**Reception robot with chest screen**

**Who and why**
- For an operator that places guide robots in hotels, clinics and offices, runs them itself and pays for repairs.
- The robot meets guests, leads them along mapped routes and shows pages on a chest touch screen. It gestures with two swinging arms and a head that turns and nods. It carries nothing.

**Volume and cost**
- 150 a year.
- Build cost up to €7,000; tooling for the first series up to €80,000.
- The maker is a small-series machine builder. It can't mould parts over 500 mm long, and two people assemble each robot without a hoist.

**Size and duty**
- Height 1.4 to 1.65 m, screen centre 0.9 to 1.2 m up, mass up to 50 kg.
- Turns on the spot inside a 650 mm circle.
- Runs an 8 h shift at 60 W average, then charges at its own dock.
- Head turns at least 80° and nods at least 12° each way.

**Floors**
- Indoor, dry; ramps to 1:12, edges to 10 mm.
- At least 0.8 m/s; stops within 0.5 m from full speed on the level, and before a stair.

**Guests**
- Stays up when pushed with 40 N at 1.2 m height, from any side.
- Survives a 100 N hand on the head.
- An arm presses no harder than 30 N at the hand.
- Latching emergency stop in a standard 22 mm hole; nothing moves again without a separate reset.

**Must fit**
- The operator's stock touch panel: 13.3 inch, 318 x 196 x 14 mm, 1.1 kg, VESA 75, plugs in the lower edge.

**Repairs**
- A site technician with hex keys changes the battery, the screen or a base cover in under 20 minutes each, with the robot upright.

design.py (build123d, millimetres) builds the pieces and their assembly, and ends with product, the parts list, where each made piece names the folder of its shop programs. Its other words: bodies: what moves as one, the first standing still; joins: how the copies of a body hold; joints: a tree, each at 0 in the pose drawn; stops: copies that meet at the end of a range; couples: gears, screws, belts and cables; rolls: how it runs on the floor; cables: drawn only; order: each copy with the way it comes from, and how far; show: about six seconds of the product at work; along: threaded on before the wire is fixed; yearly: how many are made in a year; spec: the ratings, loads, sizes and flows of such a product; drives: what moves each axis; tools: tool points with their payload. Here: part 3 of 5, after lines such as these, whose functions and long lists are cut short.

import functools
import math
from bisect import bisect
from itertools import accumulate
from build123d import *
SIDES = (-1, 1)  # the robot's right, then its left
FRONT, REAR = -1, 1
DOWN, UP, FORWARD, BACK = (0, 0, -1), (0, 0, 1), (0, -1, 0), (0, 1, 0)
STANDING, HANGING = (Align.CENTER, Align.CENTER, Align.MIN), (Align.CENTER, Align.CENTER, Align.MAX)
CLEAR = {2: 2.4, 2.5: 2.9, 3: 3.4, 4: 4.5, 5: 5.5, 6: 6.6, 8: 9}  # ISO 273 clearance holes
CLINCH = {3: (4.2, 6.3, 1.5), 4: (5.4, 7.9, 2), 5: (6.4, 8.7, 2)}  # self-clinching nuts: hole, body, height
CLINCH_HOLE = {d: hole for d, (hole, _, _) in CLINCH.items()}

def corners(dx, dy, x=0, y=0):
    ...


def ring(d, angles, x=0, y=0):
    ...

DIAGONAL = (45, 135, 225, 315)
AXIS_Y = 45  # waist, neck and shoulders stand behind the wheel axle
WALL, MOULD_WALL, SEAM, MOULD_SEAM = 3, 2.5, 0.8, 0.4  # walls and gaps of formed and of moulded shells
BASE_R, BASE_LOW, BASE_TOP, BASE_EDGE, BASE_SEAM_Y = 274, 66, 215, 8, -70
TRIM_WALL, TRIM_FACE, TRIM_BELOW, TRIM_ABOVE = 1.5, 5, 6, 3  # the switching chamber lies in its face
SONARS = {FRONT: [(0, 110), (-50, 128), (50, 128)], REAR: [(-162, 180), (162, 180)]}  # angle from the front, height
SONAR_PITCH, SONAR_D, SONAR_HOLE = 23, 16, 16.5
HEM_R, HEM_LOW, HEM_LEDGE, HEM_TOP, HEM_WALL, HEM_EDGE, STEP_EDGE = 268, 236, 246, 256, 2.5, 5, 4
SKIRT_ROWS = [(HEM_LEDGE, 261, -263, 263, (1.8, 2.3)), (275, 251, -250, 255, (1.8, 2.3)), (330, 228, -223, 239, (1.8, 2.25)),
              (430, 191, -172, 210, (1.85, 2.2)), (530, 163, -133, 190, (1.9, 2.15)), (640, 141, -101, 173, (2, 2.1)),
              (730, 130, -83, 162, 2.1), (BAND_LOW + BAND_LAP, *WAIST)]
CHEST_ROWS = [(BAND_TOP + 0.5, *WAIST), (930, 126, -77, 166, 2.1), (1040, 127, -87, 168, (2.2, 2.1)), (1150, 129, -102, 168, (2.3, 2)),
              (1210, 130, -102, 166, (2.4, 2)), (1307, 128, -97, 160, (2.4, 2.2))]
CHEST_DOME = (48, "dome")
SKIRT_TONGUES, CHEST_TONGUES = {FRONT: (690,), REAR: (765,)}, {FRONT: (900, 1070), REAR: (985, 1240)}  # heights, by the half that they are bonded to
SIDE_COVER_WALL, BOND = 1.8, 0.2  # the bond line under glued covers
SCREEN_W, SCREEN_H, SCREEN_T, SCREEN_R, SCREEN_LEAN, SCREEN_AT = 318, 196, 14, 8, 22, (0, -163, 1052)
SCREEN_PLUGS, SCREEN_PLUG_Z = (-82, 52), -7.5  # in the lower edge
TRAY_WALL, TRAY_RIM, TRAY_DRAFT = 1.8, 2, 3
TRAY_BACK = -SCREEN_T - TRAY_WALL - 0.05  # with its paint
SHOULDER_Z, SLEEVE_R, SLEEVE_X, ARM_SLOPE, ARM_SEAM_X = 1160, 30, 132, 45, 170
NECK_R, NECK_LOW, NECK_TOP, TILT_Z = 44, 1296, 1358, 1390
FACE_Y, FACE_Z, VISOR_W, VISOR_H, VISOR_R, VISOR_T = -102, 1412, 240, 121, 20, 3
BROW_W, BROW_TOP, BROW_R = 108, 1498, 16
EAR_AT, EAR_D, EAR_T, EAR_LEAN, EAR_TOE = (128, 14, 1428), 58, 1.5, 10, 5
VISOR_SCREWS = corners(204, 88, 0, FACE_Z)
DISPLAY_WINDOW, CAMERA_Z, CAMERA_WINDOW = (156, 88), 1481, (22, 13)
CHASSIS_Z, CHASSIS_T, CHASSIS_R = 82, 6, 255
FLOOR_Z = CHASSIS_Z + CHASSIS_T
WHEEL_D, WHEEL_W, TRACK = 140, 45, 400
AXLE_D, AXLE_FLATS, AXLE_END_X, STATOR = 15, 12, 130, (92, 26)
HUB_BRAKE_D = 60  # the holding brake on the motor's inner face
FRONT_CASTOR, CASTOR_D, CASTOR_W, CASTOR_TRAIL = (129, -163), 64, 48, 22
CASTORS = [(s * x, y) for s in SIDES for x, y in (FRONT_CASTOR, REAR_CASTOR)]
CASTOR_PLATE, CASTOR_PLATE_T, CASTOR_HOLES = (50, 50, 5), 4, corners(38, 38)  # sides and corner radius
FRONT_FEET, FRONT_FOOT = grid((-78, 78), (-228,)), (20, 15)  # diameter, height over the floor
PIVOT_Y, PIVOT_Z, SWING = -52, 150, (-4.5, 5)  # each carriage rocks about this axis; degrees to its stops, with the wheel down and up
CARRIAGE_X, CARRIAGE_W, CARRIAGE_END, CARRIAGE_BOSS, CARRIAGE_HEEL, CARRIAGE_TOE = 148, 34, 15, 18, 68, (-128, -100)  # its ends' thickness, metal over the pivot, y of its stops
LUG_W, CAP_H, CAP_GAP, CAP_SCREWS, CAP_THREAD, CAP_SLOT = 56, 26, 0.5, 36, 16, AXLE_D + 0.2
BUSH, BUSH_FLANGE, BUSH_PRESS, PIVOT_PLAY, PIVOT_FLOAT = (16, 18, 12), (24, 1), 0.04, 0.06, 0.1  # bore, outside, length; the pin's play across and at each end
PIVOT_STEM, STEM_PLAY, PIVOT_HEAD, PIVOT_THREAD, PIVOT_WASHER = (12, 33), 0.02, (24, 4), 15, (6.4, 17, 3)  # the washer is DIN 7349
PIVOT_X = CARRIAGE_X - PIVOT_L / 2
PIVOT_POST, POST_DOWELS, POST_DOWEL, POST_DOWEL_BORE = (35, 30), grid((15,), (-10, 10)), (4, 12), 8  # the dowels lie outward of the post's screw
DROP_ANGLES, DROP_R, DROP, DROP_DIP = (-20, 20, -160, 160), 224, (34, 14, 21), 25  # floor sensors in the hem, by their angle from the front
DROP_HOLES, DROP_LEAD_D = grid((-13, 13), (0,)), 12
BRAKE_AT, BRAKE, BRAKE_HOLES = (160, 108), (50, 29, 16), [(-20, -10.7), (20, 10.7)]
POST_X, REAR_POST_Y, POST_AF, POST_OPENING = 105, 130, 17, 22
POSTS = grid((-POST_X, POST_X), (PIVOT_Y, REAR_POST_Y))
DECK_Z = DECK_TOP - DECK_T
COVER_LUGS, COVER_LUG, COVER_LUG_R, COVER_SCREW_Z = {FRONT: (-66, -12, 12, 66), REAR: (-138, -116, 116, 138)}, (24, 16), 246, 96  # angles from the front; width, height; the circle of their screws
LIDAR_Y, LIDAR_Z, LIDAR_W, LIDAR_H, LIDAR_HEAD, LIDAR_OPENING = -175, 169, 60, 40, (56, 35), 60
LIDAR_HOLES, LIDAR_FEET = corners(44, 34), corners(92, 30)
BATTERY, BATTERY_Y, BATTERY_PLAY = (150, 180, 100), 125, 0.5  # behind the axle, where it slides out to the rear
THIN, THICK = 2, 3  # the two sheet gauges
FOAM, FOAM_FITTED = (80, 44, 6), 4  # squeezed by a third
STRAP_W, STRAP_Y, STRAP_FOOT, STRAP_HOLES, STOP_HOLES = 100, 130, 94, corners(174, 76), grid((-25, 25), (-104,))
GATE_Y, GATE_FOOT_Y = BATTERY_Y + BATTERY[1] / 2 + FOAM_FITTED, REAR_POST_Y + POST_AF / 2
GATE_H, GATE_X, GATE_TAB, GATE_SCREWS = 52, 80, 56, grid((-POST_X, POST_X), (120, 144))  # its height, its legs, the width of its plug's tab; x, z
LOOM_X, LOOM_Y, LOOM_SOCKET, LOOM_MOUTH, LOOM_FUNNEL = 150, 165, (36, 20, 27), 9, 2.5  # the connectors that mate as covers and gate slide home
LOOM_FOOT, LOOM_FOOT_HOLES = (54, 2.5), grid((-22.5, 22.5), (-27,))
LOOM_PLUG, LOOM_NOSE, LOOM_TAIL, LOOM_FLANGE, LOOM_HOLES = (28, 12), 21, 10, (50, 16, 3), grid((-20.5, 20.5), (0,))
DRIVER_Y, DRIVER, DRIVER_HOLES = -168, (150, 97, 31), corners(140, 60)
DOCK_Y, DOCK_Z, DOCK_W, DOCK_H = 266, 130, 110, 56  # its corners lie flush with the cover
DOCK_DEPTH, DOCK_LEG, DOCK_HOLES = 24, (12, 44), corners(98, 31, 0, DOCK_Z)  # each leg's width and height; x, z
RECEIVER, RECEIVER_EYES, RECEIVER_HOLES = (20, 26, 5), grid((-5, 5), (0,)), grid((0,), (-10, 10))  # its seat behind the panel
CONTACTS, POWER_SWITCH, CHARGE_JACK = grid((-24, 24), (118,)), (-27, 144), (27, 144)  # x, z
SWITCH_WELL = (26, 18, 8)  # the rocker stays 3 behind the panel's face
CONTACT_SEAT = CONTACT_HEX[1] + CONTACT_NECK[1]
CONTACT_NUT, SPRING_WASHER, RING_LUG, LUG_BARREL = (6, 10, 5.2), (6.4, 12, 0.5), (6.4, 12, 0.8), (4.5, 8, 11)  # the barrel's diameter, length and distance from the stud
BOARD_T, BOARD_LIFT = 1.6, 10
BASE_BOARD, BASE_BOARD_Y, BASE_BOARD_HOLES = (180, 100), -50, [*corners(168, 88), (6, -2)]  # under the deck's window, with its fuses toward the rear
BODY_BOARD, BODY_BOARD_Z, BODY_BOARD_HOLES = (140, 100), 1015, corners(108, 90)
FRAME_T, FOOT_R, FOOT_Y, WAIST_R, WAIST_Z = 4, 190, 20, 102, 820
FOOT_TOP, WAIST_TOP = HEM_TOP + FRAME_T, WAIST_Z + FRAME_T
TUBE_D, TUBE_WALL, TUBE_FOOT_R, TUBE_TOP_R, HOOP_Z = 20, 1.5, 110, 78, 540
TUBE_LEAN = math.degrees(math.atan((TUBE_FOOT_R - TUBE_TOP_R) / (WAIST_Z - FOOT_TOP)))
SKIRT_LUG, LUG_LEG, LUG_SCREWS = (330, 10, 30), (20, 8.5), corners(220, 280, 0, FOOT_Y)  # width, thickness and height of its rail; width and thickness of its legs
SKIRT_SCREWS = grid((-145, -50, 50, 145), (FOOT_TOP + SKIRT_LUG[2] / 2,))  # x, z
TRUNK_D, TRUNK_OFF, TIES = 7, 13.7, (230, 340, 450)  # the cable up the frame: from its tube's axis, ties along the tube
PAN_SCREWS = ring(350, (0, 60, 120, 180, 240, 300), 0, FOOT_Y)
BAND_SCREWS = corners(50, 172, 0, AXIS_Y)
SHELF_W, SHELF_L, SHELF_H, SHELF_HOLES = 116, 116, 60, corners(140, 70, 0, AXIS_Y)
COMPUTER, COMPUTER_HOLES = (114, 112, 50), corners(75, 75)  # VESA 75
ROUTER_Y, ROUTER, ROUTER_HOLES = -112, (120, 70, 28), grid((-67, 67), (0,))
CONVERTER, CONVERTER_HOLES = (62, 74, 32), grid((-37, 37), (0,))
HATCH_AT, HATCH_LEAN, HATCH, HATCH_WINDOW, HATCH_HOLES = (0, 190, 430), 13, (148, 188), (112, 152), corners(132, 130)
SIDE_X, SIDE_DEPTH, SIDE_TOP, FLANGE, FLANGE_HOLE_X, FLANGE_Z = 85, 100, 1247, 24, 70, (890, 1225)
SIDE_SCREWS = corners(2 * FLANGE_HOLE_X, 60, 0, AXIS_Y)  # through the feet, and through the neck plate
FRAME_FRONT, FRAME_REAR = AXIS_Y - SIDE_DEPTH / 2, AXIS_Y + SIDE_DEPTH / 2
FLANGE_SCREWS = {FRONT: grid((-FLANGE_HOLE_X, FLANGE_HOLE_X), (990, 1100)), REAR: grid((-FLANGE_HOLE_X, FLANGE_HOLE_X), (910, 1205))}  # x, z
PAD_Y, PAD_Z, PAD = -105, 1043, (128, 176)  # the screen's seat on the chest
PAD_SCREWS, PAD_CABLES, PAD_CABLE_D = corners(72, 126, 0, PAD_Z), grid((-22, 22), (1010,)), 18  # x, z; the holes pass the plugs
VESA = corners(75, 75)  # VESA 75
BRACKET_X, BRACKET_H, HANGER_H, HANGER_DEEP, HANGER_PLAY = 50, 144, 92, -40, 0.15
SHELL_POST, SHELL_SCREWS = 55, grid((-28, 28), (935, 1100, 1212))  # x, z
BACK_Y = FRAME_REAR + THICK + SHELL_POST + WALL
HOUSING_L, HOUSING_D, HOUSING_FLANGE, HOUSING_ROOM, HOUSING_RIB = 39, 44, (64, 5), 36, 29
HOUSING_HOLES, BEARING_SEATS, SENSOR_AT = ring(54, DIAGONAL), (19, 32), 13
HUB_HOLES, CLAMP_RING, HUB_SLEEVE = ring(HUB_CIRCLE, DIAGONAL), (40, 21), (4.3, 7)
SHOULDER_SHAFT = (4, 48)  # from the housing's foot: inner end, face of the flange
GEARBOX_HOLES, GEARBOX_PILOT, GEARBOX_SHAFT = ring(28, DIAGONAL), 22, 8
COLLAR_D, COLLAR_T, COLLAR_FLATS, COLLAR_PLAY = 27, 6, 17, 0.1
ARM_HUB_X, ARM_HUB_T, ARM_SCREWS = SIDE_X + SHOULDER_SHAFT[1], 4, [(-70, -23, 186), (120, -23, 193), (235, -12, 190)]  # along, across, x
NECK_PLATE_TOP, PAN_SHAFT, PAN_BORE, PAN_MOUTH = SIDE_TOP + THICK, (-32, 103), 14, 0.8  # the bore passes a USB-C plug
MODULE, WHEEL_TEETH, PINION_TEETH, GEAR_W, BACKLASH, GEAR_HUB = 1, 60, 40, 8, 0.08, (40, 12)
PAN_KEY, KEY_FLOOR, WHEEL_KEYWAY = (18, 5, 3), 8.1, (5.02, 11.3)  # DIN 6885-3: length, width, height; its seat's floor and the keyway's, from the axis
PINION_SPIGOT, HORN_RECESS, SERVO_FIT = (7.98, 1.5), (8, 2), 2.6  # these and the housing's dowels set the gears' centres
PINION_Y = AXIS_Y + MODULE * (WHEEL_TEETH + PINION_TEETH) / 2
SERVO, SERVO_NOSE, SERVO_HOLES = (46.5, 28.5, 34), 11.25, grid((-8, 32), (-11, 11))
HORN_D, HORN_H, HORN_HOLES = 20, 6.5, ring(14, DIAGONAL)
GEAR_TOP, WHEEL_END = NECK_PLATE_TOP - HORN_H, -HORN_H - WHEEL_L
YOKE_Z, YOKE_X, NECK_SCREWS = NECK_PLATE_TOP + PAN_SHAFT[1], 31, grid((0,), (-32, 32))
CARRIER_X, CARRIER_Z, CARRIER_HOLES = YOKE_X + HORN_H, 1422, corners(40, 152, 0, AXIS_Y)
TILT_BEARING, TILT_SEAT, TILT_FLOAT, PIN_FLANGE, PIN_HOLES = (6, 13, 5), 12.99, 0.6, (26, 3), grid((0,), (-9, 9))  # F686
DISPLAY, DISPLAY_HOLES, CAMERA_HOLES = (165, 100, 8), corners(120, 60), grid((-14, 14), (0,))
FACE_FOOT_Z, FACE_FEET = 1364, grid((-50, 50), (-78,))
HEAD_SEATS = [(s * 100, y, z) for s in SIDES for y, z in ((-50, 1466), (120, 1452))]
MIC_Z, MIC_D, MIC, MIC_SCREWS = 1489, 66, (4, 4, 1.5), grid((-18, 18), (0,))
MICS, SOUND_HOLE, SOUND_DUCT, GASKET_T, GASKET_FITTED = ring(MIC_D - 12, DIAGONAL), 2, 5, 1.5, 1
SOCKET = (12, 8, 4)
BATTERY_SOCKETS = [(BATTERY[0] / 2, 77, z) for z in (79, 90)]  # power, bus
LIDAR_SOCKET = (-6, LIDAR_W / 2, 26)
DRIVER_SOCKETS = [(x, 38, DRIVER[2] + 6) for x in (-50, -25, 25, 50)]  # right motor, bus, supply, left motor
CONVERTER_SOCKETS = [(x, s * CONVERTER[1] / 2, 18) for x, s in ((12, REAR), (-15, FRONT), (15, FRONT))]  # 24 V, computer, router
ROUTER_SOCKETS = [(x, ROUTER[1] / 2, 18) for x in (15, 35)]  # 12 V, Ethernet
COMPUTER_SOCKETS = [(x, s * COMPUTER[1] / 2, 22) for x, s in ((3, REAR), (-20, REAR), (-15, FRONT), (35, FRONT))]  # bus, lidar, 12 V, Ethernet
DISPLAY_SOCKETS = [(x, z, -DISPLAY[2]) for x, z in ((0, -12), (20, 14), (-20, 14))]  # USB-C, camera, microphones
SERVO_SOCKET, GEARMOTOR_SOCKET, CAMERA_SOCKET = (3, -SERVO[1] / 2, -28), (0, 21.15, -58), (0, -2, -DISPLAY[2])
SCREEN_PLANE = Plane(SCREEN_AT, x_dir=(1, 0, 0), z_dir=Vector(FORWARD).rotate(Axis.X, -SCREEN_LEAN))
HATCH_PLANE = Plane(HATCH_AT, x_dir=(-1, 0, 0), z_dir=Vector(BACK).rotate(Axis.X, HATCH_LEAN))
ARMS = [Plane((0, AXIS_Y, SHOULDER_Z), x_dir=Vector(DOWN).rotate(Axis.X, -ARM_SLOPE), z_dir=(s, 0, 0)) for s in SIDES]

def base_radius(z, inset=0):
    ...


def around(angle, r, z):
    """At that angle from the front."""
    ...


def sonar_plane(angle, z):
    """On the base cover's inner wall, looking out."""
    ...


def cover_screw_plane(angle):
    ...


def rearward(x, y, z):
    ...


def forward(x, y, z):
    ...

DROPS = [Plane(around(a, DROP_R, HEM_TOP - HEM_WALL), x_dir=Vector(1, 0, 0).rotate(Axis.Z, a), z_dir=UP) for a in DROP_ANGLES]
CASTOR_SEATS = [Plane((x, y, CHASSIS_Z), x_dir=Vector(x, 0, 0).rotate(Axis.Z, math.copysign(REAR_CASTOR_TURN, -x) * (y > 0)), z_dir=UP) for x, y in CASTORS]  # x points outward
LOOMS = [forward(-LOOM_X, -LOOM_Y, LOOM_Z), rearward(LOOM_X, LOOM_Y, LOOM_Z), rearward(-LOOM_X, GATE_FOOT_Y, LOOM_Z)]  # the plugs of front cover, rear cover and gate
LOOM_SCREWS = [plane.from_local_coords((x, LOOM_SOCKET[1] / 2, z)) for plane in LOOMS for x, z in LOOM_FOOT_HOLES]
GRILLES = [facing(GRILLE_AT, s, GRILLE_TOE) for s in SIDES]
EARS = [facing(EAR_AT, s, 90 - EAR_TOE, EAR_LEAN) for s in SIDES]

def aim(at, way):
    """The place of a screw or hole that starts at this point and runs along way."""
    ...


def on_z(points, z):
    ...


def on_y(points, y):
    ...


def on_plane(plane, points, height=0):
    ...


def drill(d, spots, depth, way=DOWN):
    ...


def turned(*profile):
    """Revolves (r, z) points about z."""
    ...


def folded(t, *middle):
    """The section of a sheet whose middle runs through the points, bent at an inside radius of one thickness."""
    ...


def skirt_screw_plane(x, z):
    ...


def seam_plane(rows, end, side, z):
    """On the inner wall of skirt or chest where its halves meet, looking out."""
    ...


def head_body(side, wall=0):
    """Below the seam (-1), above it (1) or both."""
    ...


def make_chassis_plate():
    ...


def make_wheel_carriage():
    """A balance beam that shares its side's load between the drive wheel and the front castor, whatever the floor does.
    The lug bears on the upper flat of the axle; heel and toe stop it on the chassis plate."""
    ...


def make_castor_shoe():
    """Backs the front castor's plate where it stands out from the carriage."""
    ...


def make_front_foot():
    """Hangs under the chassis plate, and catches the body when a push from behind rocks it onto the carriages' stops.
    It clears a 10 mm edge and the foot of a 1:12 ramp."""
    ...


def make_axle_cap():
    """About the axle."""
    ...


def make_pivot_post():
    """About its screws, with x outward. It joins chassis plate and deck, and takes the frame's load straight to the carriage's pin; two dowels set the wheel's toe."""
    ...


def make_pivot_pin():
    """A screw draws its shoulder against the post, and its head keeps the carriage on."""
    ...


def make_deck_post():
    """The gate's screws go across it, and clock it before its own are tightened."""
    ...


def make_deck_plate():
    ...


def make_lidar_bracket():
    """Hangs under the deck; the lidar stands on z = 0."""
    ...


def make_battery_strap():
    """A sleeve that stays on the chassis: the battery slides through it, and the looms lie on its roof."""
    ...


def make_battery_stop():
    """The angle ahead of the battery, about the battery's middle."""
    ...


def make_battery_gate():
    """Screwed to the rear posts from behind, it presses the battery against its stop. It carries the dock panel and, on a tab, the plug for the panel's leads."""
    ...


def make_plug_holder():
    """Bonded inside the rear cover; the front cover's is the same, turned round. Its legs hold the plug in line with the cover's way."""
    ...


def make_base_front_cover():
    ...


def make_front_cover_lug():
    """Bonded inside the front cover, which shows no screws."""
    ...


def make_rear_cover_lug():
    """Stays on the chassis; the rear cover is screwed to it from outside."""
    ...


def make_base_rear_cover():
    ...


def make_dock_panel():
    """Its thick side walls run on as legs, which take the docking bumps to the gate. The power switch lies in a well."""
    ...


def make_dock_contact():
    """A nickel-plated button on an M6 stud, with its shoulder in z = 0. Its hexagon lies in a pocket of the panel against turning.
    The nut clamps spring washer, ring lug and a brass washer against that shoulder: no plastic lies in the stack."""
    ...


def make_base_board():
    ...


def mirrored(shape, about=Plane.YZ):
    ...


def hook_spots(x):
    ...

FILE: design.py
@functools.cache
def make_right_ear_cap():
    with BuildPart() as part:
        with Locations(EARS[0]):
            Cylinder(EAR_D / 2, 40)
        add(head_body(1, -BOND - EAR_T), mode=Mode.INTERSECT)
        add(head_body(1, -BOND), mode=Mode.SUBTRACT)
    return part.part


def make_left_ear_cap():
    return mirrored(make_right_ear_cap())


def make_face_frame():
    """Carries the display, the camera and, on four arms, the visor."""
    seat, low, top = FACE_Y + DISPLAY[2], FACE_FOOT_Z + THIN / 2, FACE_Z + 40
    with BuildPart() as part:
        extrude(Plane.YZ * folded(THIN, (seat + THIN / 2, top), (seat + THIN / 2, low), (seat + 24, low)), 70, both=True)
        with BuildSketch(Plane.XZ.offset(-seat)):
            with Locations((0, top)):
                RectangleRounded(42, 2 * (CAMERA_Z + 7 - top), 5)
            for x, z in VISOR_SCREWS:
                SlotArc(Edge.make_line((0.55 * x, FACE_Z + 0.55 * (z - FACE_Z)), (x, z)), 9)
        extrude(amount=-THIN)
        with BuildSketch(Plane.XZ.offset(-seat)):
            with Locations((0, FACE_Z)):
                RectangleRounded(90, 50, 8)
            with Locations((0, CAMERA_Z + CAMERA_SOCKET[1])):
                RectangleRounded(SOCKET[0] + 3, SOCKET[1] + 2, 2)
        extrude(amount=-THIN, mode=Mode.SUBTRACT)
        drill(CLEAR[3], on_y([(x, FACE_Z + z) for x, z in DISPLAY_HOLES], seat), THIN, BACK)
        drill(CLEAR[2], on_y([(x, CAMERA_Z + z) for x, z in CAMERA_HOLES], seat), THIN, BACK)
        drill(CLINCH_HOLE[3], on_y(VISOR_SCREWS, seat), THIN, BACK)
        drill(CLEAR[3], on_z(FACE_FEET, FACE_FOOT_Z), THIN, UP)
    return part.part


def make_visor():
    """Lies in xy, about the middle of the face."""
    with BuildPart() as part:
        with BuildSketch() as outline:
            RectangleRounded(VISOR_W, VISOR_H, VISOR_R)
            RectangleRounded(BROW_W, BROW_TOP - FACE_Z, BROW_R, align=(Align.CENTER, Align.MIN))
            fillet([v for v in outline.vertices() if abs(abs(v.X) - BROW_W / 2) < 0.01 and abs(v.Y - VISOR_H / 2) < 0.01], 6)
            RectangleRounded(*DISPLAY_WINDOW, 2, mode=Mode.SUBTRACT)
            with Locations((0, CAMERA_Z - FACE_Z)):
                RectangleRounded(*CAMERA_WINDOW, 2, mode=Mode.SUBTRACT)
        extrude(amount=VISOR_T)
        drill(CLEAR[3], [(x, z - FACE_Z, VISOR_T) for x, z in VISOR_SCREWS], VISOR_T)
    return part.part


# ---- Bought parts

HEADS = {"ISO4762": {2: (3.8, 2, 1.5), 2.5: (4.5, 2.5, 2), 3: (5.5, 3, 2.5), 4: (7, 4, 3), 5: (8.5, 5, 4), 6: (10, 6, 5), 8: (13, 8, 6)},
         "ISO7380": {3: (5.7, 1.65, 2), 4: (7.6, 2.2, 2.5)}}  # across, high, key
PAN_HEADS = {2.2: (4.2, 1.1, 2.8, 1.8), 2.9: (5.5, 1.4, 3.6, 2.4)}  # tapping screws: across and high at the rim, then at the top
WASHERS = {3: (3.2, 7, 0.5), 6: (6.4, 12, 1.6)}  # ISO 7089: bore, outside, thickness


def hexagon(af, z0, z1, mode=Mode.ADD):
    extrude(Face(Wire.make_polygon(on_z(ring(af / math.cos(math.pi / 6), range(0, 360, 60)), z0))), z1 - z0, UP, mode=mode)


def block(size, z=0, x=0, y=0):
    with Locations((x, y, z)):
        Box(*size, align=STANDING)


def sockets(spots, way=None):
    """Recesses for keyed plugs; in the front or rear face, unless the way in is given."""
    with Locations(*[Plane(p, x_dir=BACK if way and way[0] else (1, 0, 0), z_dir=way or (0, -p[1], 0)) for p in spots]):
        Box(*SOCKET, align=STANDING, mode=Mode.SUBTRACT)


@functools.cache
def make_screw(name):
    """By its standard's name: cap, button, set or tapping screw."""
    kind, size = name.split()
    d, length = map(float, size.lstrip("M").split("x"))
    r, lead = d / 2, min(0.12 * d, 0.6)
    with BuildPart() as part:
        shank = [(0, -length), (r - lead, -length), (r, lead - length), (r, 0)]
        if kind == "TAPPING":
            across, rim, top, high = PAN_HEADS[d]
            turned((0, -length), (0.2, -length), (r, 0.8 * d - length), (r, 0), (across / 2, 0), (across / 2, rim), (top / 2, high), (0, high))
        elif kind == "ISO4026":
            turned(*shank, (0, 0))
            hexagon(r, -0.46 * d, 0, Mode.SUBTRACT)
        else:
            across, high, key = HEADS[kind][d]
            crown = [(across / 2, 0.9 * high), (0.45 * across, high)] if kind == "ISO4762" else [(across / 2, 0.15 * high), (0.42 * across, 0.55 * high), (0.27 * across, high)]
            turned(*shank, (across / 2, 0), *crown, (0, high))
            hexagon(key, 0.45 * high, high, Mode.SUBTRACT)
    return part.part


def make_nut(d, af, high):
    with BuildPart() as part:
        hexagon(af, 0, high)
        drill(d, [(0, 0, high)], high)
    return part.part


def make_lock_nut():
    """ISO 7040 M5, with its nylon collar."""
    with BuildPart() as part:
        hexagon(8, 0, 4.7)
        turned((0, 4.7), (3.75, 4.7), (3.2, 6.2), (0, 6.2))
        drill(5, [(0, 0, 0)], 6.2, UP)
    return part.part


def make_sleeve(bore, outside, z0, z1, flange=None):
    """A bush, washer, insert, clinch nut or bearing ring; the flange (diameter, thickness) lies at its top."""
    with BuildPart() as part:
        top = [(outside / 2, z1 - flange[1]), (flange[0] / 2, z1 - flange[1]), (flange[0] / 2, z1)] if flange else [(outside / 2, z1)]
        turned((bore / 2, z0), (outside / 2, z0), *top, (bore / 2, z1))
    return part.part


def make_washer(d):
    bore, outside, thick = WASHERS[d]
    return make_sleeve(bore, outside, 0, thick)


def make_grommet():
    """Through the chest's pad, which lies in z = 0, and the plate behind it; it grips its cable."""
    r, back = PAD_CABLE_D / 2, -WALL - THICK
    with BuildPart() as part:
        turned((2, 1.5), (r + 1, 1.5), (r + 1.5, 0), (r, 0), (r, back), (r + 1.5, back), (r + 1, back - 1.5), (2, back - 1.5))
    return part.part


def make_cable_tie():
    """Round a frame tube, which lies on z, and the trunk cable."""
    tube, trunk = TUBE_D / 2, TRUNK_OFF - TUBE_D / 2
    angle = math.degrees(math.acos((trunk - tube) / TRUNK_OFF))
    with BuildPart() as part:
        with BuildSketch():
            for grow, mode in ((1.2, Mode.ADD), (0, Mode.SUBTRACT)):
                with BuildLine():
                    big, small = CenterArc((0, 0), tube + grow, -angle, 2 * angle), CenterArc((-TRUNK_OFF, 0), trunk + grow, angle, 360 - 2 * angle)
                    Line(big @ 1, small @ 0)
                    Line(small @ 1, big @ 0)
                make_face(mode=mode)
        extrude(amount=2.4, both=True)
    return part.part


def make_dowel(d, length):
    lead = d / 10
    with BuildPart() as part:
        turned((0, 0), (d / 2 - lead, 0), (d / 2, lead), (d / 2, length - lead), (d / 2 - lead, length), (0, length))
    return part.part


def make_loom_plug():
    """Its flange lies on z = 0, and its nose points along -z; the bushes that it floats on are left out."""
    with BuildPart() as part:
        block(LOOM_FLANGE, -LOOM_FLANGE[2])
        block((*LOOM_PLUG, LOOM_NOSE + LOOM_TAIL), -LOOM_NOSE)
        chamfer(part.faces().sort_by(Axis.Z)[0].edges(), 1)
        drill(CLEAR[3], on_z(LOOM_HOLES, 0), LOOM_FLANGE[2])
    return part.part


def make_loom_socket():
    """In its plug's frame, with its foot toward +y and a funnel at its mouth."""
    (_, high, deep), (foot_w, foot_t) = LOOM_SOCKET, LOOM_FOOT
    with BuildPart() as part:
        block(LOOM_SOCKET, -LOOM_MOUTH - deep)
        with Locations((0, 0, -LOOM_NOSE - 2)):
            Box(LOOM_PLUG[0] + 0.4, LOOM_PLUG[1] + 0.4, LOOM_NOSE, align=STANDING, mode=Mode.SUBTRACT)
        chamfer(part.faces().sort_by(Axis.Z)[-1].inner_wires()[0].edges(), LOOM_FUNNEL)
        block((foot_w, foot_t, deep), -LOOM_MOUTH - deep, 0, (high - foot_t) / 2)
        drill(CLEAR[3], on_y(LOOM_FOOT_HOLES, high / 2), foot_t, FORWARD)
    return part.part


def make_ring_lug():
    """Its barrel stands beside the stud, along z."""
    (bore, outside, thick), (barrel_d, barrel_l, off) = RING_LUG, LUG_BARREL
    with BuildPart() as part:
        with BuildSketch():
            Circle(outside / 2)
            Rectangle(off + barrel_d / 2 + 0.5, barrel_d + 1, align=(Align.MIN, Align.CENTER))
            Circle(bore / 2, mode=Mode.SUBTRACT)
        extrude(amount=thick)
        with Locations((off, 0, 0)):
            Cylinder(barrel_d / 2, barrel_l, align=STANDING)
    return part.part


def make_pan_key():
    with BuildPart() as part:
        with BuildSketch():
            SlotOverall(*PAN_KEY[:2])
        extrude(amount=PAN_KEY[2])
    return part.part


def make_drop_sensor():
    """Hangs from z = 0 inside the hem, above the lidar's plane, and looks along -y through the slit at the floor, 550 ahead of the castors."""
    (width, deep, high), face = DROP, 11
    with BuildPart() as part:
        with BuildSketch(Plane.YZ):
            Polygon((-deep / 2, 0), (-deep / 2, face - high), (face * math.tan(math.radians(DROP_DIP)) - deep / 2, -high), (deep / 2, -high), (deep / 2, 0), align=None)
        extrude(amount=width / 2, both=True)
        drill(3, on_z(DROP_HOLES, 0), 7)
    return part.part


def make_brake_resistor():
    with BuildPart() as part:
        block((*BRAKE[:2], THIN))
        block((BRAKE[0], 15, BRAKE[2]))
        drill(CLEAR[3], on_z(BRAKE_HOLES, THIN), THIN)
    return part.part


def make_dock_receiver():
    """Its two eyes look along +z."""
    with BuildPart() as part:
        block((*RECEIVER[:2], BOARD_T), -BOARD_T)
        block((11, 6, 6), -6 - BOARD_T)
        with Locations(*RECEIVER_EYES):
            Cylinder(2.5, RECEIVER[2] + WALL - 1, align=STANDING)
        drill(2.3, on_z(RECEIVER_HOLES, 0), BOARD_T)
    return part.part


def make_foam_pad():
    """As sold; it is drawn into the battery by as much as the gate squeezes it."""
    with BuildPart() as part:
        block(FOAM, -FOAM[2])
    return part.part


def make_clip(groove, outside, thick, mouth):
    """A retaining ring that opens toward +x."""
    with BuildPart() as part:
        with BuildSketch():
            Circle(outside / 2)
            Circle(groove / 2, mode=Mode.SUBTRACT)
            Rectangle(outside, mouth, align=(Align.MIN, Align.CENTER), mode=Mode.SUBTRACT)
        extrude(amount=thick)
    return part.part

def make_standoff(d, af, length):
    with BuildPart() as part:
        hexagon(af, 0, length)
        Cylinder(d / 2, 6, align=HANGING)
        drill(d, [(0, 0, length)], 2 * d)
    return part.part


def make_hub_axle():
    """The hub motor's fixed part, with its brake; z = 0 is the middle of the tyre."""
    end, collar = AXLE_END_X - TRACK / 2, CARRIAGE_X + CARRIAGE_W / 2 - TRACK / 2
    with BuildPart() as part:
        turned((0, end), (AXLE_D / 2, end), (AXLE_D / 2, collar), (11, collar), (11, collar + 1), (HUB_BRAKE_D / 2, collar + 1), (HUB_BRAKE_D / 2, -WHEEL_W / 2 - 0.3),
               (AXLE_D / 2, -WHEEL_W / 2 - 0.3), (AXLE_D / 2, 18), (0, 18))
        Cylinder(STATOR[0] / 2, STATOR[1])
        with Locations(*[(s * (AXLE_FLATS / 2 + 2), 0, end) for s in SIDES]):
            Box(4, AXLE_D, collar - end, align=STANDING, mode=Mode.SUBTRACT)
    return part.part


def make_hub_wheel():
    r, half = WHEEL_D / 2, WHEEL_W / 2
    flank = [(30, half), (34, half - 3), (r - 20, half - 3), (r - 18, half), (r - 6, half), (r - 1.5, half - 3), (r, half - 8), (r, 7.5), (r - 2, 7), (r - 2, 5), (r, 4.5)]
    with BuildPart() as part:
        turned((0, half), *flank, *[(x, -z) for x, z in flank[::-1]], (0, -half))
        drill(AXLE_D + 0.1, [(0, 0, -half)], half + 18.3, UP)
        Cylinder(STATOR[0] / 2 + 0.5, STATOR[1] + 4, mode=Mode.SUBTRACT)
    return part.part


def make_castor_plate():
    with BuildPart() as part:
        with BuildSketch():
            RectangleRounded(*CASTOR_PLATE)
        extrude(amount=-CASTOR_PLATE_T)
        turned((0, -CASTOR_PLATE_T), (18, -CASTOR_PLATE_T), (18, -9), (5, -9), (5, -14), (0, -14))
        drill(CLEAR[5], on_z(CASTOR_HOLES, 0), CASTOR_PLATE_T)
    return part.part


CASTOR_AXLE = (0, -CASTOR_TRAIL, CASTOR_D / 2 - CHASSIS_Z)


def make_castor_fork():
    _, y, z = CASTOR_AXLE
    with BuildPart() as part:
        turned((0, -9.1), (17, -9.1), (17, -13), (13, -16), (0, -16))
        with BuildSketch(Plane.YZ):
            Polygon((-12, -15), (y - 24, z + 16), (y - 12, z - 12), (y + 10, z - 12), (12, z + 14), (12, -15), align=None)
        extrude(amount=5, both=True)
        drill(10.1, [(0, 0, -9)], 5.1)
        drill(8.1, [(5, y, z)], 10, (-1, 0, 0))
    return part.part


def make_castor_wheel():
    """Twin wheels on their axle."""
    r, half = CASTOR_D / 2, CASTOR_W / 2
    flank = [(8, half), (10, half - 3), (r - 9, half - 3), (r - 8, half), (r - 2, half), (r, half - 2), (r, 8), (r - 2, 6), (9, 6), (9, 5.1), (4, 5.1)]
    with BuildPart() as part:
        turned((0, half), *flank, *[(x, -z) for x, z in flank[::-1]], (0, -half))
    return part.part


def make_battery():
    with BuildPart() as part:
        block(BATTERY)
        fillet(part.edges(), 4)
        sockets(BATTERY_SOCKETS, (-1, 0, 0))
    return part.part


def make_flanged_case(size, ears, holes, fins=0):
    """A unit in a case, with a foot plate of 2 mm that it is screwed down by."""
    with BuildPart() as part:
        block((ears, size[1], THIN))
        block(size)
        if fins:
            with Locations((0, 0, size[2])):
                with GridLocations(size[0] / (fins + 1), 0, fins, 1):
                    Box(4, size[1], 5, align=HANGING, mode=Mode.SUBTRACT)
        drill(CLEAR[4], on_z(holes, THIN), THIN)
    return part.part


def make_wheel_driver():
    with BuildPart() as part:
        add(make_flanged_case((DRIVER[0] - 22, *DRIVER[1:]), DRIVER[0], DRIVER_HOLES, 11))
        for x, y, z in DRIVER_SOCKETS:
            block((16, 12, 12), z - 12, x, y)
        sockets(DRIVER_SOCKETS, DOWN)
    return part.part


def make_converter():
    with BuildPart() as part:
        add(make_flanged_case(CONVERTER, CONVERTER[0] + 24, CONVERTER_HOLES, 5))
        sockets(CONVERTER_SOCKETS)
    return part.part


def make_router():
    with BuildPart() as part:
        add(make_flanged_case(ROUTER, ROUTER[0] + 28, ROUTER_HOLES))
        with Locations(*[(s * 45, 0, ROUTER[2]) for s in SIDES]):
            Cylinder(5, 130, align=STANDING)  # aerials, behind plastic and away from the frame
        sockets(ROUTER_SOCKETS)
    return part.part


def make_computer():
    with BuildPart() as part:
        block(COMPUTER)
        fillet(part.edges().filter_by(Axis.Z), 8)
        with Locations((0, 0, COMPUTER[2])):
            with GridLocations(10, 0, 9, 1):
                Box(5, COMPUTER[1], 8, align=HANGING, mode=Mode.SUBTRACT)
        drill(4, on_z(COMPUTER_HOLES, 0), 8, UP)
        sockets(COMPUTER_SOCKETS)
    return part.part


def make_lidar():
    with BuildPart() as part:
        block((LIDAR_W, LIDAR_W, LIDAR_H))
        fillet(part.edges().filter_by(Axis.Z), 5)
        r, top = LIDAR_HEAD[0] / 2, LIDAR_H + LIDAR_HEAD[1]
        turned((0, LIDAR_H), (r, LIDAR_H), (r, LIDAR_H + 8), (r - 3, top - 2), (r - 5, top), (0, top))
        drill(3, on_z(LIDAR_HOLES, 0), 6, UP)
        sockets([LIDAR_SOCKET])
    return part.part


def make_sonar():
    """In its holder's frame."""
    with BuildPart() as part:
        block((46, 26, BOARD_T), -10.5 - BOARD_T)
        block((11, 6, 6), -16.5 - BOARD_T)
        with Locations(*[(s * SONAR_PITCH / 2, 0, -10.5) for s in SIDES]):
            Cylinder(SONAR_D / 2, 12.5, align=STANDING)
        drill(2.3, [(s * 20, s * 10, -10.5) for s in SIDES], BOARD_T)
    return part.part


def make_edge_trim(side):
    """A rubber switching edge, pushed onto the rim of that base cover."""
    low, top = BASE_LOW - TRIM_BELOW, BASE_LOW + TRIM_ABOVE
    with BuildPart() as part:
        turned((base_radius(top, -TRIM_FACE), top), (base_radius(top), top), (BASE_R, BASE_LOW), (BASE_R - WALL, BASE_LOW), (base_radius(top, WALL), top),
               (base_radius(top, WALL + TRIM_WALL), top), (BASE_R - WALL - TRIM_WALL, low + 2), (BASE_R - WALL / 2, low), (BASE_R + TRIM_FACE, low + 2))
        split(bisect_by=Plane((0, BASE_SEAM_Y + side * SEAM / 2, 0), z_dir=(0, side, 0)))
    return part.part


def make_rocker_switch():
    """Without the spring lugs that snap behind the panel."""
    with BuildPart() as part:
        block((19, 12.7, 11), -11)
        block((7.8, 4.8, 6.1), -17.1)
        block((21, 15, 2))
        extrude(Plane.XZ * Face(Wire.make_polygon([(-8.3, 2), (8.3, 2), (8.3, 5.1), (-8.3, 3)])), 5, both=True)
    return part.part


def make_charge_jack():
    with BuildPart() as part:
        turned((0, -13), (3.25, -13), (3.25, -8), (4, -8), (4, 0), (5, 0), (5, 2), (2.85, 2), (2.85, -7), (0, -7))
    return part.part


def make_stop_button():
    with BuildPart() as part:
        turned((0, -38), (10, -38), (10, -14), (11, -14), (11, 0), (15, 0), (15, 6), (10, 8), (10, 14), (20, 16), (20, 22), (14, 27), (0, 29))
    return part.part


def make_screen():
    with BuildPart() as part:
        with BuildSketch():
            RectangleRounded(SCREEN_W, SCREEN_H, SCREEN_R)
        extrude(amount=-SCREEN_T, taper=TRAY_DRAFT)
        fillet(part.faces().sort_by(Axis.Z)[0].edges(), 2.5)
        drill(4, on_z(VESA, -SCREEN_T), 6, UP)
        sockets([(x, -SCREEN_H / 2, SCREEN_PLUG_Z) for x in SCREEN_PLUGS])
    return part.part


def make_speaker():
    with BuildPart() as part:
        with BuildSketch():
            SlotOverall(53, 40)
        extrude(amount=-2)
        turned((0, -2), (18, -2), (12, -8), (12, -16), (0, -16))
        Cone(6, 17, 4, align=HANGING, mode=Mode.SUBTRACT)
        drill(2.3, [(s * 23.5, 0, 0) for s in SIDES], 2)
    return part.part


def make_gearmotor():
    """NEMA 17 stepper with its planetary gearbox, whose face lies in z = 0."""
    with BuildPart() as part:
        block((42.3, 42.3, 34), -77)
        chamfer(part.edges().filter_by(Axis.Z), 4)
        turned((0, -43), (18, -43), (18, 0), (GEARBOX_PILOT / 2 - 0.02, 0), (GEARBOX_PILOT / 2 - 0.02, 2), (0, 2))
        drill(GEARBOX_SHAFT + 0.05, [(0, 0, 2)], 10)
        drill(20.1, [(0, 0, -8)], 4.1)
        drill(3, on_z(GEARBOX_HOLES, 0), 7)
        sockets([GEARMOTOR_SOCKET])
    return part.part


def make_gearmotor_shaft():
    """With the planet carrier that holds it in the gearbox."""
    with BuildPart() as part:
        turned((0, -12.05), (10, -12.05), (10, -8.05), (GEARBOX_SHAFT / 2 - 0.01, -8.05), (GEARBOX_SHAFT / 2 - 0.01, 19.5), (GEARBOX_SHAFT / 2 - 0.5, 20), (0, 20))
        block((3, 3, 12), 7, GEARBOX_SHAFT / 2 - 0.3)  # its key
    return part.part


def make_home_switch():
    """Its sensing face lies in z = 0."""
    with BuildPart() as part:
        turned((0, 0), (4, 0), (4, 26), (3, 26), (3, 30), (0, 30))
    return part.part


def make_servo():
    with BuildPart() as part:
        block(SERVO, -SERVO[2], SERVO[0] / 2 - SERVO_NOSE)
        fillet(part.edges().filter_by(Axis.Z), 2)
        drill(6.05, [(0, 0, 0)], 6)
        drill(2.5, on_z(SERVO_HOLES, 0), 5)
        sockets([SERVO_SOCKET])
    return part.part


def make_servo_horn():
    with BuildPart() as part:
        turned((0, -5.9), (3, -5.9), (3, 1.5), (HORN_D / 2, 1.5), (HORN_D / 2, HORN_H), (0, HORN_H))
        drill(3, on_z(HORN_HOLES, HORN_H), HORN_H - 1.5)
        drill(HORN_RECESS[0], [(0, 0, HORN_H)], HORN_RECESS[1])
    return part.part


def make_display():
    with BuildPart() as part:
        block(DISPLAY, -DISPLAY[2])
        block((DISPLAY_WINDOW[0] - 2, DISPLAY_WINDOW[1] - 2, VISOR_T - 0.5))
        drill(3, on_z(DISPLAY_HOLES, -DISPLAY[2]), 5, UP)
        sockets(DISPLAY_SOCKETS, UP)
    return part.part


def make_camera():
    with BuildPart() as part:
        block((36, 16, DISPLAY[2]), -DISPLAY[2])
        with BuildSketch():
            RectangleRounded(CAMERA_WINDOW[0] - 1, CAMERA_WINDOW[1] - 1, 1.5)
        extrude(amount=VISOR_T)
        with Locations((0, 0, VISOR_T)):
            Cone(3, 4, 1.5, align=HANGING, mode=Mode.SUBTRACT)
        sockets([CAMERA_SOCKET], UP)
        drill(2, on_z(CAMERA_HOLES, -DISPLAY[2]), 5, UP)
    return part.part


def make_microphones():
    with BuildPart() as part:
        Cylinder(MIC_D / 2, BOARD_T, align=HANGING)
        for x, y in MICS:
            block(MIC, 0, x, y)
        block((10, 8, 4), -4 - BOARD_T)
        drill(2.3, on_z(MIC_SCREWS, 0), BOARD_T)
    return part.part


# ---- Places

def sideways(side, x, y, z):
    """Its z points out of that side of the robot, and its x up."""
    return Plane((side * x, y, z), x_dir=UP, z_dir=(side, 0, 0))


def row(spots, way=DOWN):
    return [aim(p, way) for p in spots]


def pattern(planes, points, height, way=-1):
    """Screws at the points of each plane; way -1 runs against its normal."""
    return [aim(p, plane.z_dir * way) for plane in planes for p in on_plane(plane, points, height)]


def shifted(points, x=0, y=0):
    return [(x + dx, y + dy) for dx, dy in points]


HUBS = [sideways(s, TRACK / 2, 0, WHEEL_D / 2) for s in SIDES]
PIVOTS = [sideways(s, PIVOT_X, PIVOT_Y, PIVOT_Z) for s in SIDES]
PIVOT_FEET = [Plane((s * POST_X, PIVOT_Y, FLOOR_Z), x_dir=(s, 0, 0), z_dir=UP) for s in SIDES]
BUSHES = [aim((s * CARRIAGE_X + face * CARRIAGE_W / 2, PIVOT_Y, PIVOT_Z), (-face, 0, 0)) for s in SIDES for face in SIDES]
SWITCH_SEAT = rearward(*on_y([POWER_SWITCH], DOCK_Y - SWITCH_WELL[2])[0])
CONTACT_PLANES = [rearward(*p) for p in on_y(CONTACTS, DOCK_Y)]
# On each contact's stud in turn: washer, ring lug, spring washer, nut
STUD_STACK = [[Plane((x, DOCK_Y - depth, z), x_dir=(x, 0, 0), z_dir=FORWARD) for x, z in CONTACTS]
              for depth in accumulate((CONTACT_SEAT, WASHERS[6][2], RING_LUG[2], SPRING_WASHER[2]))]
DUCT_MOUTHS = on_z(shifted(MICS, y=AXIS_Y), MIC_Z + MIC[2] + GASKET_FITTED)
SONAR_PLANES = [sonar_plane(*sonar) for sonar in SONARS[FRONT] + SONARS[REAR]]
COVER_SEATS = [cover_screw_plane(a) for a in COVER_LUGS[REAR]]
LUG_FEET = [around(a, COVER_LUG_R, FLOOR_Z) for a in COVER_LUGS[FRONT] + COVER_LUGS[REAR]]
RECEIVER_SEAT = rearward(0, DOCK_Y - WALL - RECEIVER[2], DOCK_Z)
SKIRT_SEATS = [skirt_screw_plane(x, z) for x, z in SKIRT_SCREWS]
TONGUES = [(f"{shell} {'front' if half == FRONT else 'rear'}-1", seam_plane(rows, end, s, z))  # the half that each is bonded to, and its place
           for shell, rows, end, heights in (("Skirt", SKIRT_ROWS, None, SKIRT_TONGUES), ("Chest", CHEST_ROWS, CHEST_DOME, CHEST_TONGUES))
           for half in (FRONT, REAR) for z in heights[half] for s in SIDES]
SHOULDERS = [sideways(s, SIDE_X, AXIS_Y, SHOULDER_Z) for s in SIDES]
GEARMOTORS = [Plane((s * (SIDE_X - THICK), AXIS_Y, SHOULDER_Z), x_dir=(0, 0, -s), z_dir=(s, 0, 0)) for s in SIDES]  # both sockets face the rear
COLLARS = [sideways(1, s * (SIDE_X + SENSOR_AT), AXIS_Y, SHOULDER_Z) for s in SIDES]
NECK = Plane((0, AXIS_Y, NECK_PLATE_TOP), x_dir=FORWARD, z_dir=UP)
SPINDLES = [*SHOULDERS, NECK]
PAN_SERVO = Plane((0, PINION_Y, NECK_PLATE_TOP), x_dir=(1, 0, 0), z_dir=DOWN)
PINION = PAN_SERVO.rotated((0, 0, 180 / PINION_TEETH))
TILT_SERVO = Plane((YOKE_X, AXIS_Y, TILT_Z), x_dir=BACK, z_dir=(1, 0, 0))
TILT_PIN = sideways(-1, CARRIER_X + THICK, AXIS_Y, TILT_Z)
BOARDS = [Plane((0, BASE_BOARD_Y, FLOOR_Z + BOARD_LIFT), x_dir=(-1, 0, 0), z_dir=UP), rearward(0, FRAME_REAR + THICK + BOARD_LIFT, BODY_BOARD_Z)]
BOARD_HOLES = [BASE_BOARD_HOLES, BODY_BOARD_HOLES]
SHELF_TOP = FOOT_TOP + SHELF_H
ARM_SEATS = [(arm.from_local_coords((x, -s * y, z)), arm.z_dir) for s, arm in zip(SIDES, ARMS) for x, y, z in ARM_SCREWS]
DISPLAY_BACK = FACE_Y + DISPLAY[2] + THIN
HANGER_SCREWS = shifted(LIDAR_FEET, y=LIDAR_Y)
TUBES = [Pos(0, AXIS_Y, FOOT_TOP) * Rot(0, 0, a) * Pos(TUBE_FOOT_R, 0, 0) * Rot(0, -TUBE_LEAN, 0) for a in DIAGONAL]

# Each kind of screw: its standard, and where each copy sits. Those that clamp only metal, the arms' hub screws among them, go in with medium threadlocker;
# those that bear on plastic go in dry, at 0.3 N m
SCREWS = {
    "Castor screw": ("ISO4762 M5x20", pattern(CASTOR_SEATS[::2], CASTOR_HOLES[:2], CHASSIS_T) + pattern(CASTOR_SEATS[1::2], CASTOR_HOLES, CHASSIS_T)),
    "Carriage screw": ("ISO4762 M5x35", pattern(CASTOR_SEATS[::2], CASTOR_HOLES[2:], CHASSIS_T + CARRIAGE_END)),
    "Pivot screw": ("ISO4762 M6x16", pattern(PIVOTS, [(0, 0)], -PIVOT_POST[0] - PIVOT_WASHER[2], 1)),
    "Cap screw": ("ISO4762 M6x40", row(on_z(corners(2 * CARRIAGE_X, CAP_SCREWS), WHEEL_D / 2 + AXLE_FLATS / 2 - CAP_H), UP)),
    "Post screw": ("ISO4762 M8x20", row(on_z(POSTS, CHASSIS_Z), UP)),
    "Front foot screw": ("ISO4762 M8x20", row(on_z(FRONT_FEET, FLOOR_Z))),
    "Battery screw": ("ISO4762 M4x8", row(on_z(shifted(STOP_HOLES, y=BATTERY_Y) + shifted(STRAP_HOLES, y=STRAP_Y), FLOOR_Z + THIN))),
    "Gate screw": ("ISO4762 M5x12", row(on_y(GATE_SCREWS, GATE_FOOT_Y + THIN), FORWARD)),
    "Gate plug screw": ("ISO4762 M3x6", pattern(LOOMS[2:], LOOM_HOLES, -LOOM_FLANGE[2], 1)),
    "Cover plug screw": ("TAPPING 2.9x9.5", pattern(LOOMS[:2], LOOM_HOLES, -LOOM_FLANGE[2], 1)),
    "Socket screw": ("ISO4762 M3x6", row([p - (0, 0, LOOM_FOOT[1]) for p in LOOM_SCREWS], UP)),
    "Driver screw": ("ISO4762 M4x8", row(on_z(shifted(DRIVER_HOLES, y=DRIVER_Y), FLOOR_Z + THIN))),
    "Resistor screw": ("ISO4762 M3x8", row(on_z(shifted(BRAKE_HOLES, *BRAKE_AT), FLOOR_Z + THIN))),
    "Drop sensor screw": ("ISO7380 M3x8", pattern(DROPS, DROP_HOLES, HEM_WALL)),
    "Board screw": ("ISO4762 M3x6", [p for plane, holes in zip(BOARDS, BOARD_HOLES) for p in pattern([plane], holes, BOARD_T)]),
    "Dock screw": ("ISO7380 M4x8", row(on_y(DOCK_HOLES, GATE_Y), BACK)),
    "Receiver screw": ("TAPPING 2.2x6.5", pattern([RECEIVER_SEAT], RECEIVER_HOLES, -BOARD_T, 1)),
    "Lidar screw": ("ISO4762 M3x6", row(on_z(shifted(LIDAR_HOLES, y=LIDAR_Y), LIDAR_Z - THIN), UP)),
    "Hanger screw": ("ISO4762 M3x6", row(on_z(HANGER_SCREWS, DECK_Z - THIN - WASHERS[3][2]), UP)),
    "Sonar screw": ("TAPPING 2.2x6.5", pattern(SONAR_PLANES, [(s * 20, s * 10) for s in SIDES], -10.5 - BOARD_T, 1)),
    "Cover lug screw": ("ISO4762 M4x12", row([(p.X, p.Y, CHASSIS_Z) for p in LUG_FEET], UP)),
    "Cover screw": ("ISO7380 M4x8", pattern(COVER_SEATS, [(0, 0)], 0)),
    "Hem screw": ("ISO7380 M4x8", row(on_z(PAN_SCREWS, HEM_TOP - HEM_WALL), UP)),
    "Frame screw": ("ISO4762 M8x20", row(on_z(POSTS, FOOT_TOP))),
    "Unit screw": ("ISO4762 M4x6", row(on_z(shifted(CONVERTER_HOLES, y=AXIS_Y) + shifted(ROUTER_HOLES, y=ROUTER_Y) + SHELF_HOLES, FOOT_TOP + THIN))),
    "Computer screw": ("ISO4762 M4x8", row(on_z(shifted(COMPUTER_HOLES, y=AXIS_Y), SHELF_TOP - THIN), UP)),
    "Lug screw": ("ISO4762 M4x12", row(on_z(LUG_SCREWS, FOOT_TOP + LUG_LEG[1]))),
    "Skirt screw": ("ISO7380 M4x8", pattern(SKIRT_SEATS, [(0, 0)], 0)),
    "Hatch screw": ("ISO7380 M4x12", pattern([HATCH_PLANE], HATCH_HOLES, WALL)),
    "Band screw": ("ISO4762 M4x10", row(on_z(BAND_SCREWS, WAIST_TOP + 5))),
    "Foot screw": ("ISO4762 M5x10", row(on_z(SIDE_SCREWS, WAIST_TOP + THICK))),
    "Gearbox screw": ("ISO4762 M3x8", pattern(SHOULDERS, GEARBOX_HOLES, 0)),
    "Housing screw": ("ISO4762 M4x10", pattern(SPINDLES, HOUSING_HOLES, HOUSING_FLANGE[1])),
    "Shoulder set screw": ("ISO4026 M3x5", row([p.from_local_coords((COLLAR_FLATS / 2 + 5, 0, 0)) for p in COLLARS])),
    "Shoulder stop screw": ("ISO4762 M6x8", row([p.from_local_coords((-HOUSING_D / 2, 0, 0)) for p in COLLARS], UP)),
    "Hub screw": ("ISO4762 M4x12", pattern(SHOULDERS, HUB_HOLES, SHOULDER_SHAFT[1] + ARM_HUB_T + THIN)),
    "Arm screw": ("ISO4762 M3x8", [aim(p - way * MOULD_WALL, way) for p, way in ARM_SEATS]),
    "Neck plate screw": ("ISO4762 M4x8", row(on_z(SIDE_SCREWS, NECK_PLATE_TOP))),
    "Servo screw": ("ISO4762 M2.5x6", pattern([PAN_SERVO, TILT_SERVO], SERVO_HOLES, THICK)),
    "Pinion screw": ("ISO4762 M3x12", pattern([PINION], HORN_HOLES, HORN_H + GEAR_W)),
    "Wheel set screw": ("ISO4026 M4x8", row([(0, AXIS_Y - KEY_FLOOR - PAN_KEY[2] - 8, GEAR_TOP - GEAR_W - GEAR_HUB[1] / 2)], BACK)),
    "Plate screw": ("ISO4762 M4x8", row(on_y(FLANGE_SCREWS[FRONT], FRAME_FRONT - THICK), BACK) + row(on_y(FLANGE_SCREWS[REAR], FRAME_REAR + THICK), FORWARD)),
    "Speaker screw": ("TAPPING 2.2x6.5", pattern(GRILLES, [(s * 23.5, 0) for s in SIDES], -18, 1)),
    "Screen screw": ("ISO4762 M4x8", pattern([SCREEN_PLANE], VESA, TRAY_BACK - THIN, 1)),
    "Pad screw": ("ISO4762 M4x12", row(on_y(PAD_SCREWS, PAD_Y - THIN), BACK)),
    "Hook screw": ("ISO4762 M4x8", [p for s in SIDES for p in row(hook_spots(s * (BRACKET_X + THIN)), (-s, 0, 0))]),
    "Shell screw": ("ISO7380 M4x10", row(on_y(SHELL_SCREWS, BACK_Y), FORWARD)),
    "Neck cover screw": ("ISO4762 M3x8", row(on_z(shifted(NECK_SCREWS, y=AXIS_Y), YOKE_Z + THICK))),
    "Yoke screw": ("ISO4762 M4x10", pattern([NECK], HUB_HOLES, PAN_SHAFT[1] + THICK)),
    "Carrier screw": ("ISO4762 M4x8", row(on_z(CARRIER_HOLES, CARRIER_Z - MOULD_WALL), UP)),
    "Horn screw": ("ISO4762 M3x8", pattern([TILT_SERVO], HORN_HOLES, HORN_H + THICK)),
    "Pin screw": ("ISO4762 M3x6", pattern([TILT_PIN], PIN_HOLES, PIN_FLANGE[1])),
    "Display screw": ("ISO4762 M3x6", row(on_y(shifted(DISPLAY_HOLES, y=FACE_Z), DISPLAY_BACK), FORWARD)),
    "Camera screw": ("ISO4762 M2x6", row(on_y(shifted(CAMERA_HOLES, y=CAMERA_Z), DISPLAY_BACK), FORWARD)),
    "Face screw": ("ISO4762 M3x8", row(on_z(FACE_FEET, FACE_FOOT_Z + THIN))),
    "Microphone screw": ("TAPPING 2.2x6.5", row(on_z(shifted(MIC_SCREWS, y=AXIS_Y), MIC_Z - BOARD_T), UP)),
    "Head screw": ("ISO4762 M3x8", row([(x, y, z - MOULD_WALL) for x, y, z in HEAD_SEATS], UP)),
    "Visor screw": ("ISO7380 M3x8", row(on_y(VISOR_SCREWS, FACE_Y - VISOR_T), BACK)),
}
INSERTS = {
    "Dock insert": ("INSERT M4x6", row(on_y(DOCK_HOLES, GATE_Y + THIN), BACK)),
    "Hatch insert": ("INSERT M4x6", pattern([HATCH_PLANE], HATCH_HOLES, -WALL)),
    "Cover lug insert": ("INSERT M4x6", row(LUG_FEET, UP)),
    "Cover insert": ("INSERT M4x6", pattern(COVER_SEATS, [(0, 0)], -WALL - 0.3)),
    "Lug insert": ("INSERT M4x6", pattern(SKIRT_SEATS, [(0, 0)], -WALL - 0.3)),
    "Arm insert": ("INSERT M3x5", [aim(*seat) for seat in ARM_SEATS]),
    "Neck insert": ("INSERT M3x5", row(on_z(shifted(NECK_SCREWS, y=AXIS_Y), YOKE_Z))),
    "Face insert": ("INSERT M3x5", row(on_z(FACE_FEET, FACE_FOOT_Z))),
    "Head insert": ("INSERT M3x5", row(HEAD_SEATS, UP)),
}
CLINCH_NUTS = {  # on the far face of their sheets
    "Foot nut": ("CLINCH M5", row(on_z(SIDE_SCREWS, WAIST_Z), UP)),
    "Housing nut": ("CLINCH M4", pattern(SPINDLES, HOUSING_HOLES, -THICK, 1)),
    "Neck plate nut": ("CLINCH M4", row(on_z(SIDE_SCREWS, SIDE_TOP - THICK), UP)),
    "Plate nut": ("CLINCH M4", row(on_y(FLANGE_SCREWS[FRONT], FRAME_FRONT + THICK), FORWARD) + row(on_y(FLANGE_SCREWS[REAR], FRAME_REAR - THICK), BACK)),
    "Shell nut": ("CLINCH M4", row(on_y(SHELL_SCREWS, FRAME_REAR), BACK)),
    "Pad nut": ("CLINCH M4", row(on_y(PAD_SCREWS, PAD_Y + WALL + THICK), FORWARD)),
    "Hook nut": ("CLINCH M4", [p for s in SIDES for p in row(hook_spots(s * (BRACKET_X - HANGER_PLAY - THIN)), (s, 0, 0))]),
    "Carrier nut": ("CLINCH M4", row(on_z(CARRIER_HOLES, CARRIER_Z + THICK))),
    "Visor nut": ("CLINCH M3", row(on_y(VISOR_SCREWS, DISPLAY_BACK), FORWARD)),
}
FASTENERS = SCREWS | INSERTS | CLINCH_NUTS


def fasteners(name):
    standard, places = FASTENERS[name]
    d, *length = map(float, standard.split()[1].lstrip("M").split("x"))
    if name in CLINCH_NUTS:
        hole, across, high = CLINCH[d]
        return each(make_sleeve(d, hole, -0.9, high, (across, high)), places)
    return each(make_sleeve(d, d + 1, -length[0], 0) if name in INSERTS else make_screw(standard), places)


def each(piece, places):
    return [(p.location if isinstance(p, Plane) else p if isinstance(p, Location) else Pos(*p)) * piece for p in places]


if __name__ == "__main__":
    seats = [p.offset(z) for p in SPINDLES for z in BEARING_SEATS]
    assembly = Compound(children=[
        Pos(0, 0, CHASSIS_Z) * make_chassis_plate(),  # Chassis plate-1
        *each(make_castor_plate(), CASTOR_SEATS),  # Castor plate
        *each(make_castor_fork(), on_z(CASTORS, CHASSIS_Z)),  # Castor fork
        *each(make_castor_wheel(), [sideways(1, x, y - CASTOR_TRAIL, CASTOR_D / 2) for x, y in CASTORS]),  # Castor wheel
        *each(make_castor_shoe(), CASTOR_SEATS[::2]),  # Castor shoe
        *each(make_front_foot(), on_z(FRONT_FEET, CHASSIS_Z)),  # Front foot

        *each(make_lock_nut(), [seat.location * Pos(x, y, -CASTOR_PLATE_T) * Rot(180, 0, 0) for seat in CASTOR_SEATS for x, y in CASTOR_HOLES]),  # Castor lock nut
        *each(make_pivot_post(), PIVOT_FEET),  # Pivot post
        *each(make_dowel(*POST_DOWEL), pattern(PIVOT_FEET, POST_DOWELS, -POST_DOWEL[1] / 2)),  # Post dowel
        *each(make_pivot_pin(), PIVOTS),  # Pivot pin
        *each(make_sleeve(*PIVOT_WASHER[:2], -PIVOT_WASHER[2], 0), [p.offset(-PIVOT_POST[0]) for p in PIVOTS]),  # Pivot washer
        *each(make_sleeve(BUSH[0], BUSH[1] + BUSH_PRESS, BUSH_FLANGE[1] - BUSH[2], BUSH_FLANGE[1], BUSH_FLANGE), BUSHES),  # Pivot bush
        *each(make_wheel_carriage(), [(s * CARRIAGE_X, 0, 0) for s in SIDES]),  # Wheel carriage
        *each(make_hub_axle(), HUBS),  # Hub motor axle
        *each(make_hub_wheel(), HUBS),  # Hub motor wheel
        *each(make_axle_cap(), [(s * CARRIAGE_X, 0, WHEEL_D / 2) for s in SIDES]),  # Axle cap
        *each(make_deck_post(), on_z(POSTS[1::2], FLOOR_Z)),  # Deck post
        Pos(0, BATTERY_Y, FLOOR_Z) * make_battery_stop(),  # Battery stop-1
        Pos(0, BATTERY_Y, FLOOR_Z) * make_battery(),  # Battery-1
        Pos(0, STRAP_Y, FLOOR_Z) * make_battery_strap(),  # Battery strap-1
        make_battery_gate(),  # Battery gate-1
        rearward(0, GATE_Y, DOCK_Z).location * make_foam_pad(),  # Foam pad-1
        Pos(0, DRIVER_Y, FLOOR_Z) * make_wheel_driver(),  # Wheel driver-1
        Pos(*BRAKE_AT, FLOOR_Z) * make_brake_resistor(),  # Brake resistor-1
        *each(make_drop_sensor(), DROPS),  # Drop sensor
        *each(make_standoff(3, 5.5, BOARD_LIFT), [p for plane, holes in zip(BOARDS, BOARD_HOLES) for p in pattern([plane], holes, -BOARD_LIFT)]),  # Board standoff
        BOARDS[0].location * make_base_board(),  # Base board-1
        make_dock_panel(),  # Dock panel-1
        RECEIVER_SEAT.location * make_dock_receiver(),  # Dock receiver-1
        *each(make_dock_contact(), [p.offset(-CONTACT_SEAT) for p in CONTACT_PLANES]),  # Dock contact
        *each(make_washer(6), STUD_STACK[0]),  # Contact washer
        *each(make_ring_lug(), STUD_STACK[1]),  # Ring lug
        *each(make_sleeve(*SPRING_WASHER[:2], 0, SPRING_WASHER[2]), STUD_STACK[2]),  # Contact spring washer
        *each(make_nut(*CONTACT_NUT), STUD_STACK[3]),  # Contact nut
        SWITCH_SEAT.location * make_rocker_switch(),  # Power switch-1
        rearward(*on_y([CHARGE_JACK], DOCK_Y)[0]).location * make_charge_jack(),  # Charge jack-1
        forward(*on_y([CHARGE_JACK], DOCK_Y - WALL)[0]).location * make_nut(8, 13, 4),  # Jack nut-1
        Pos(0, LIDAR_Y, LIDAR_Z) * make_lidar_bracket(),  # Lidar bracket-1
        Pos(0, LIDAR_Y, LIDAR_Z) * make_lidar(),  # Lidar-1
        Pos(0, 0, DECK_Z) * make_deck_plate(),  # Deck plate-1
        *each(make_washer(3), row(on_z(HANGER_SCREWS, DECK_Z - THIN), UP)),  # Hanger washer
        *each(make_loom_socket(), LOOMS),  # Loom socket
        *each(make_loom_plug(), LOOMS),  # Loom plug
        *each(make_plug_holder(), [Rot(0, 0, a) for a in (180, 0)]),  # Plug holder
        make_base_front_cover(),  # Base front cover-1
        make_base_rear_cover(),  # Base rear cover-1
        *each(make_front_cover_lug(), [Rot(0, 0, a) for a in COVER_LUGS[FRONT]]),  # Front cover lug
        *each(make_rear_cover_lug(), [Rot(0, 0, a) for a in COVER_LUGS[REAR]]),  # Rear cover lug
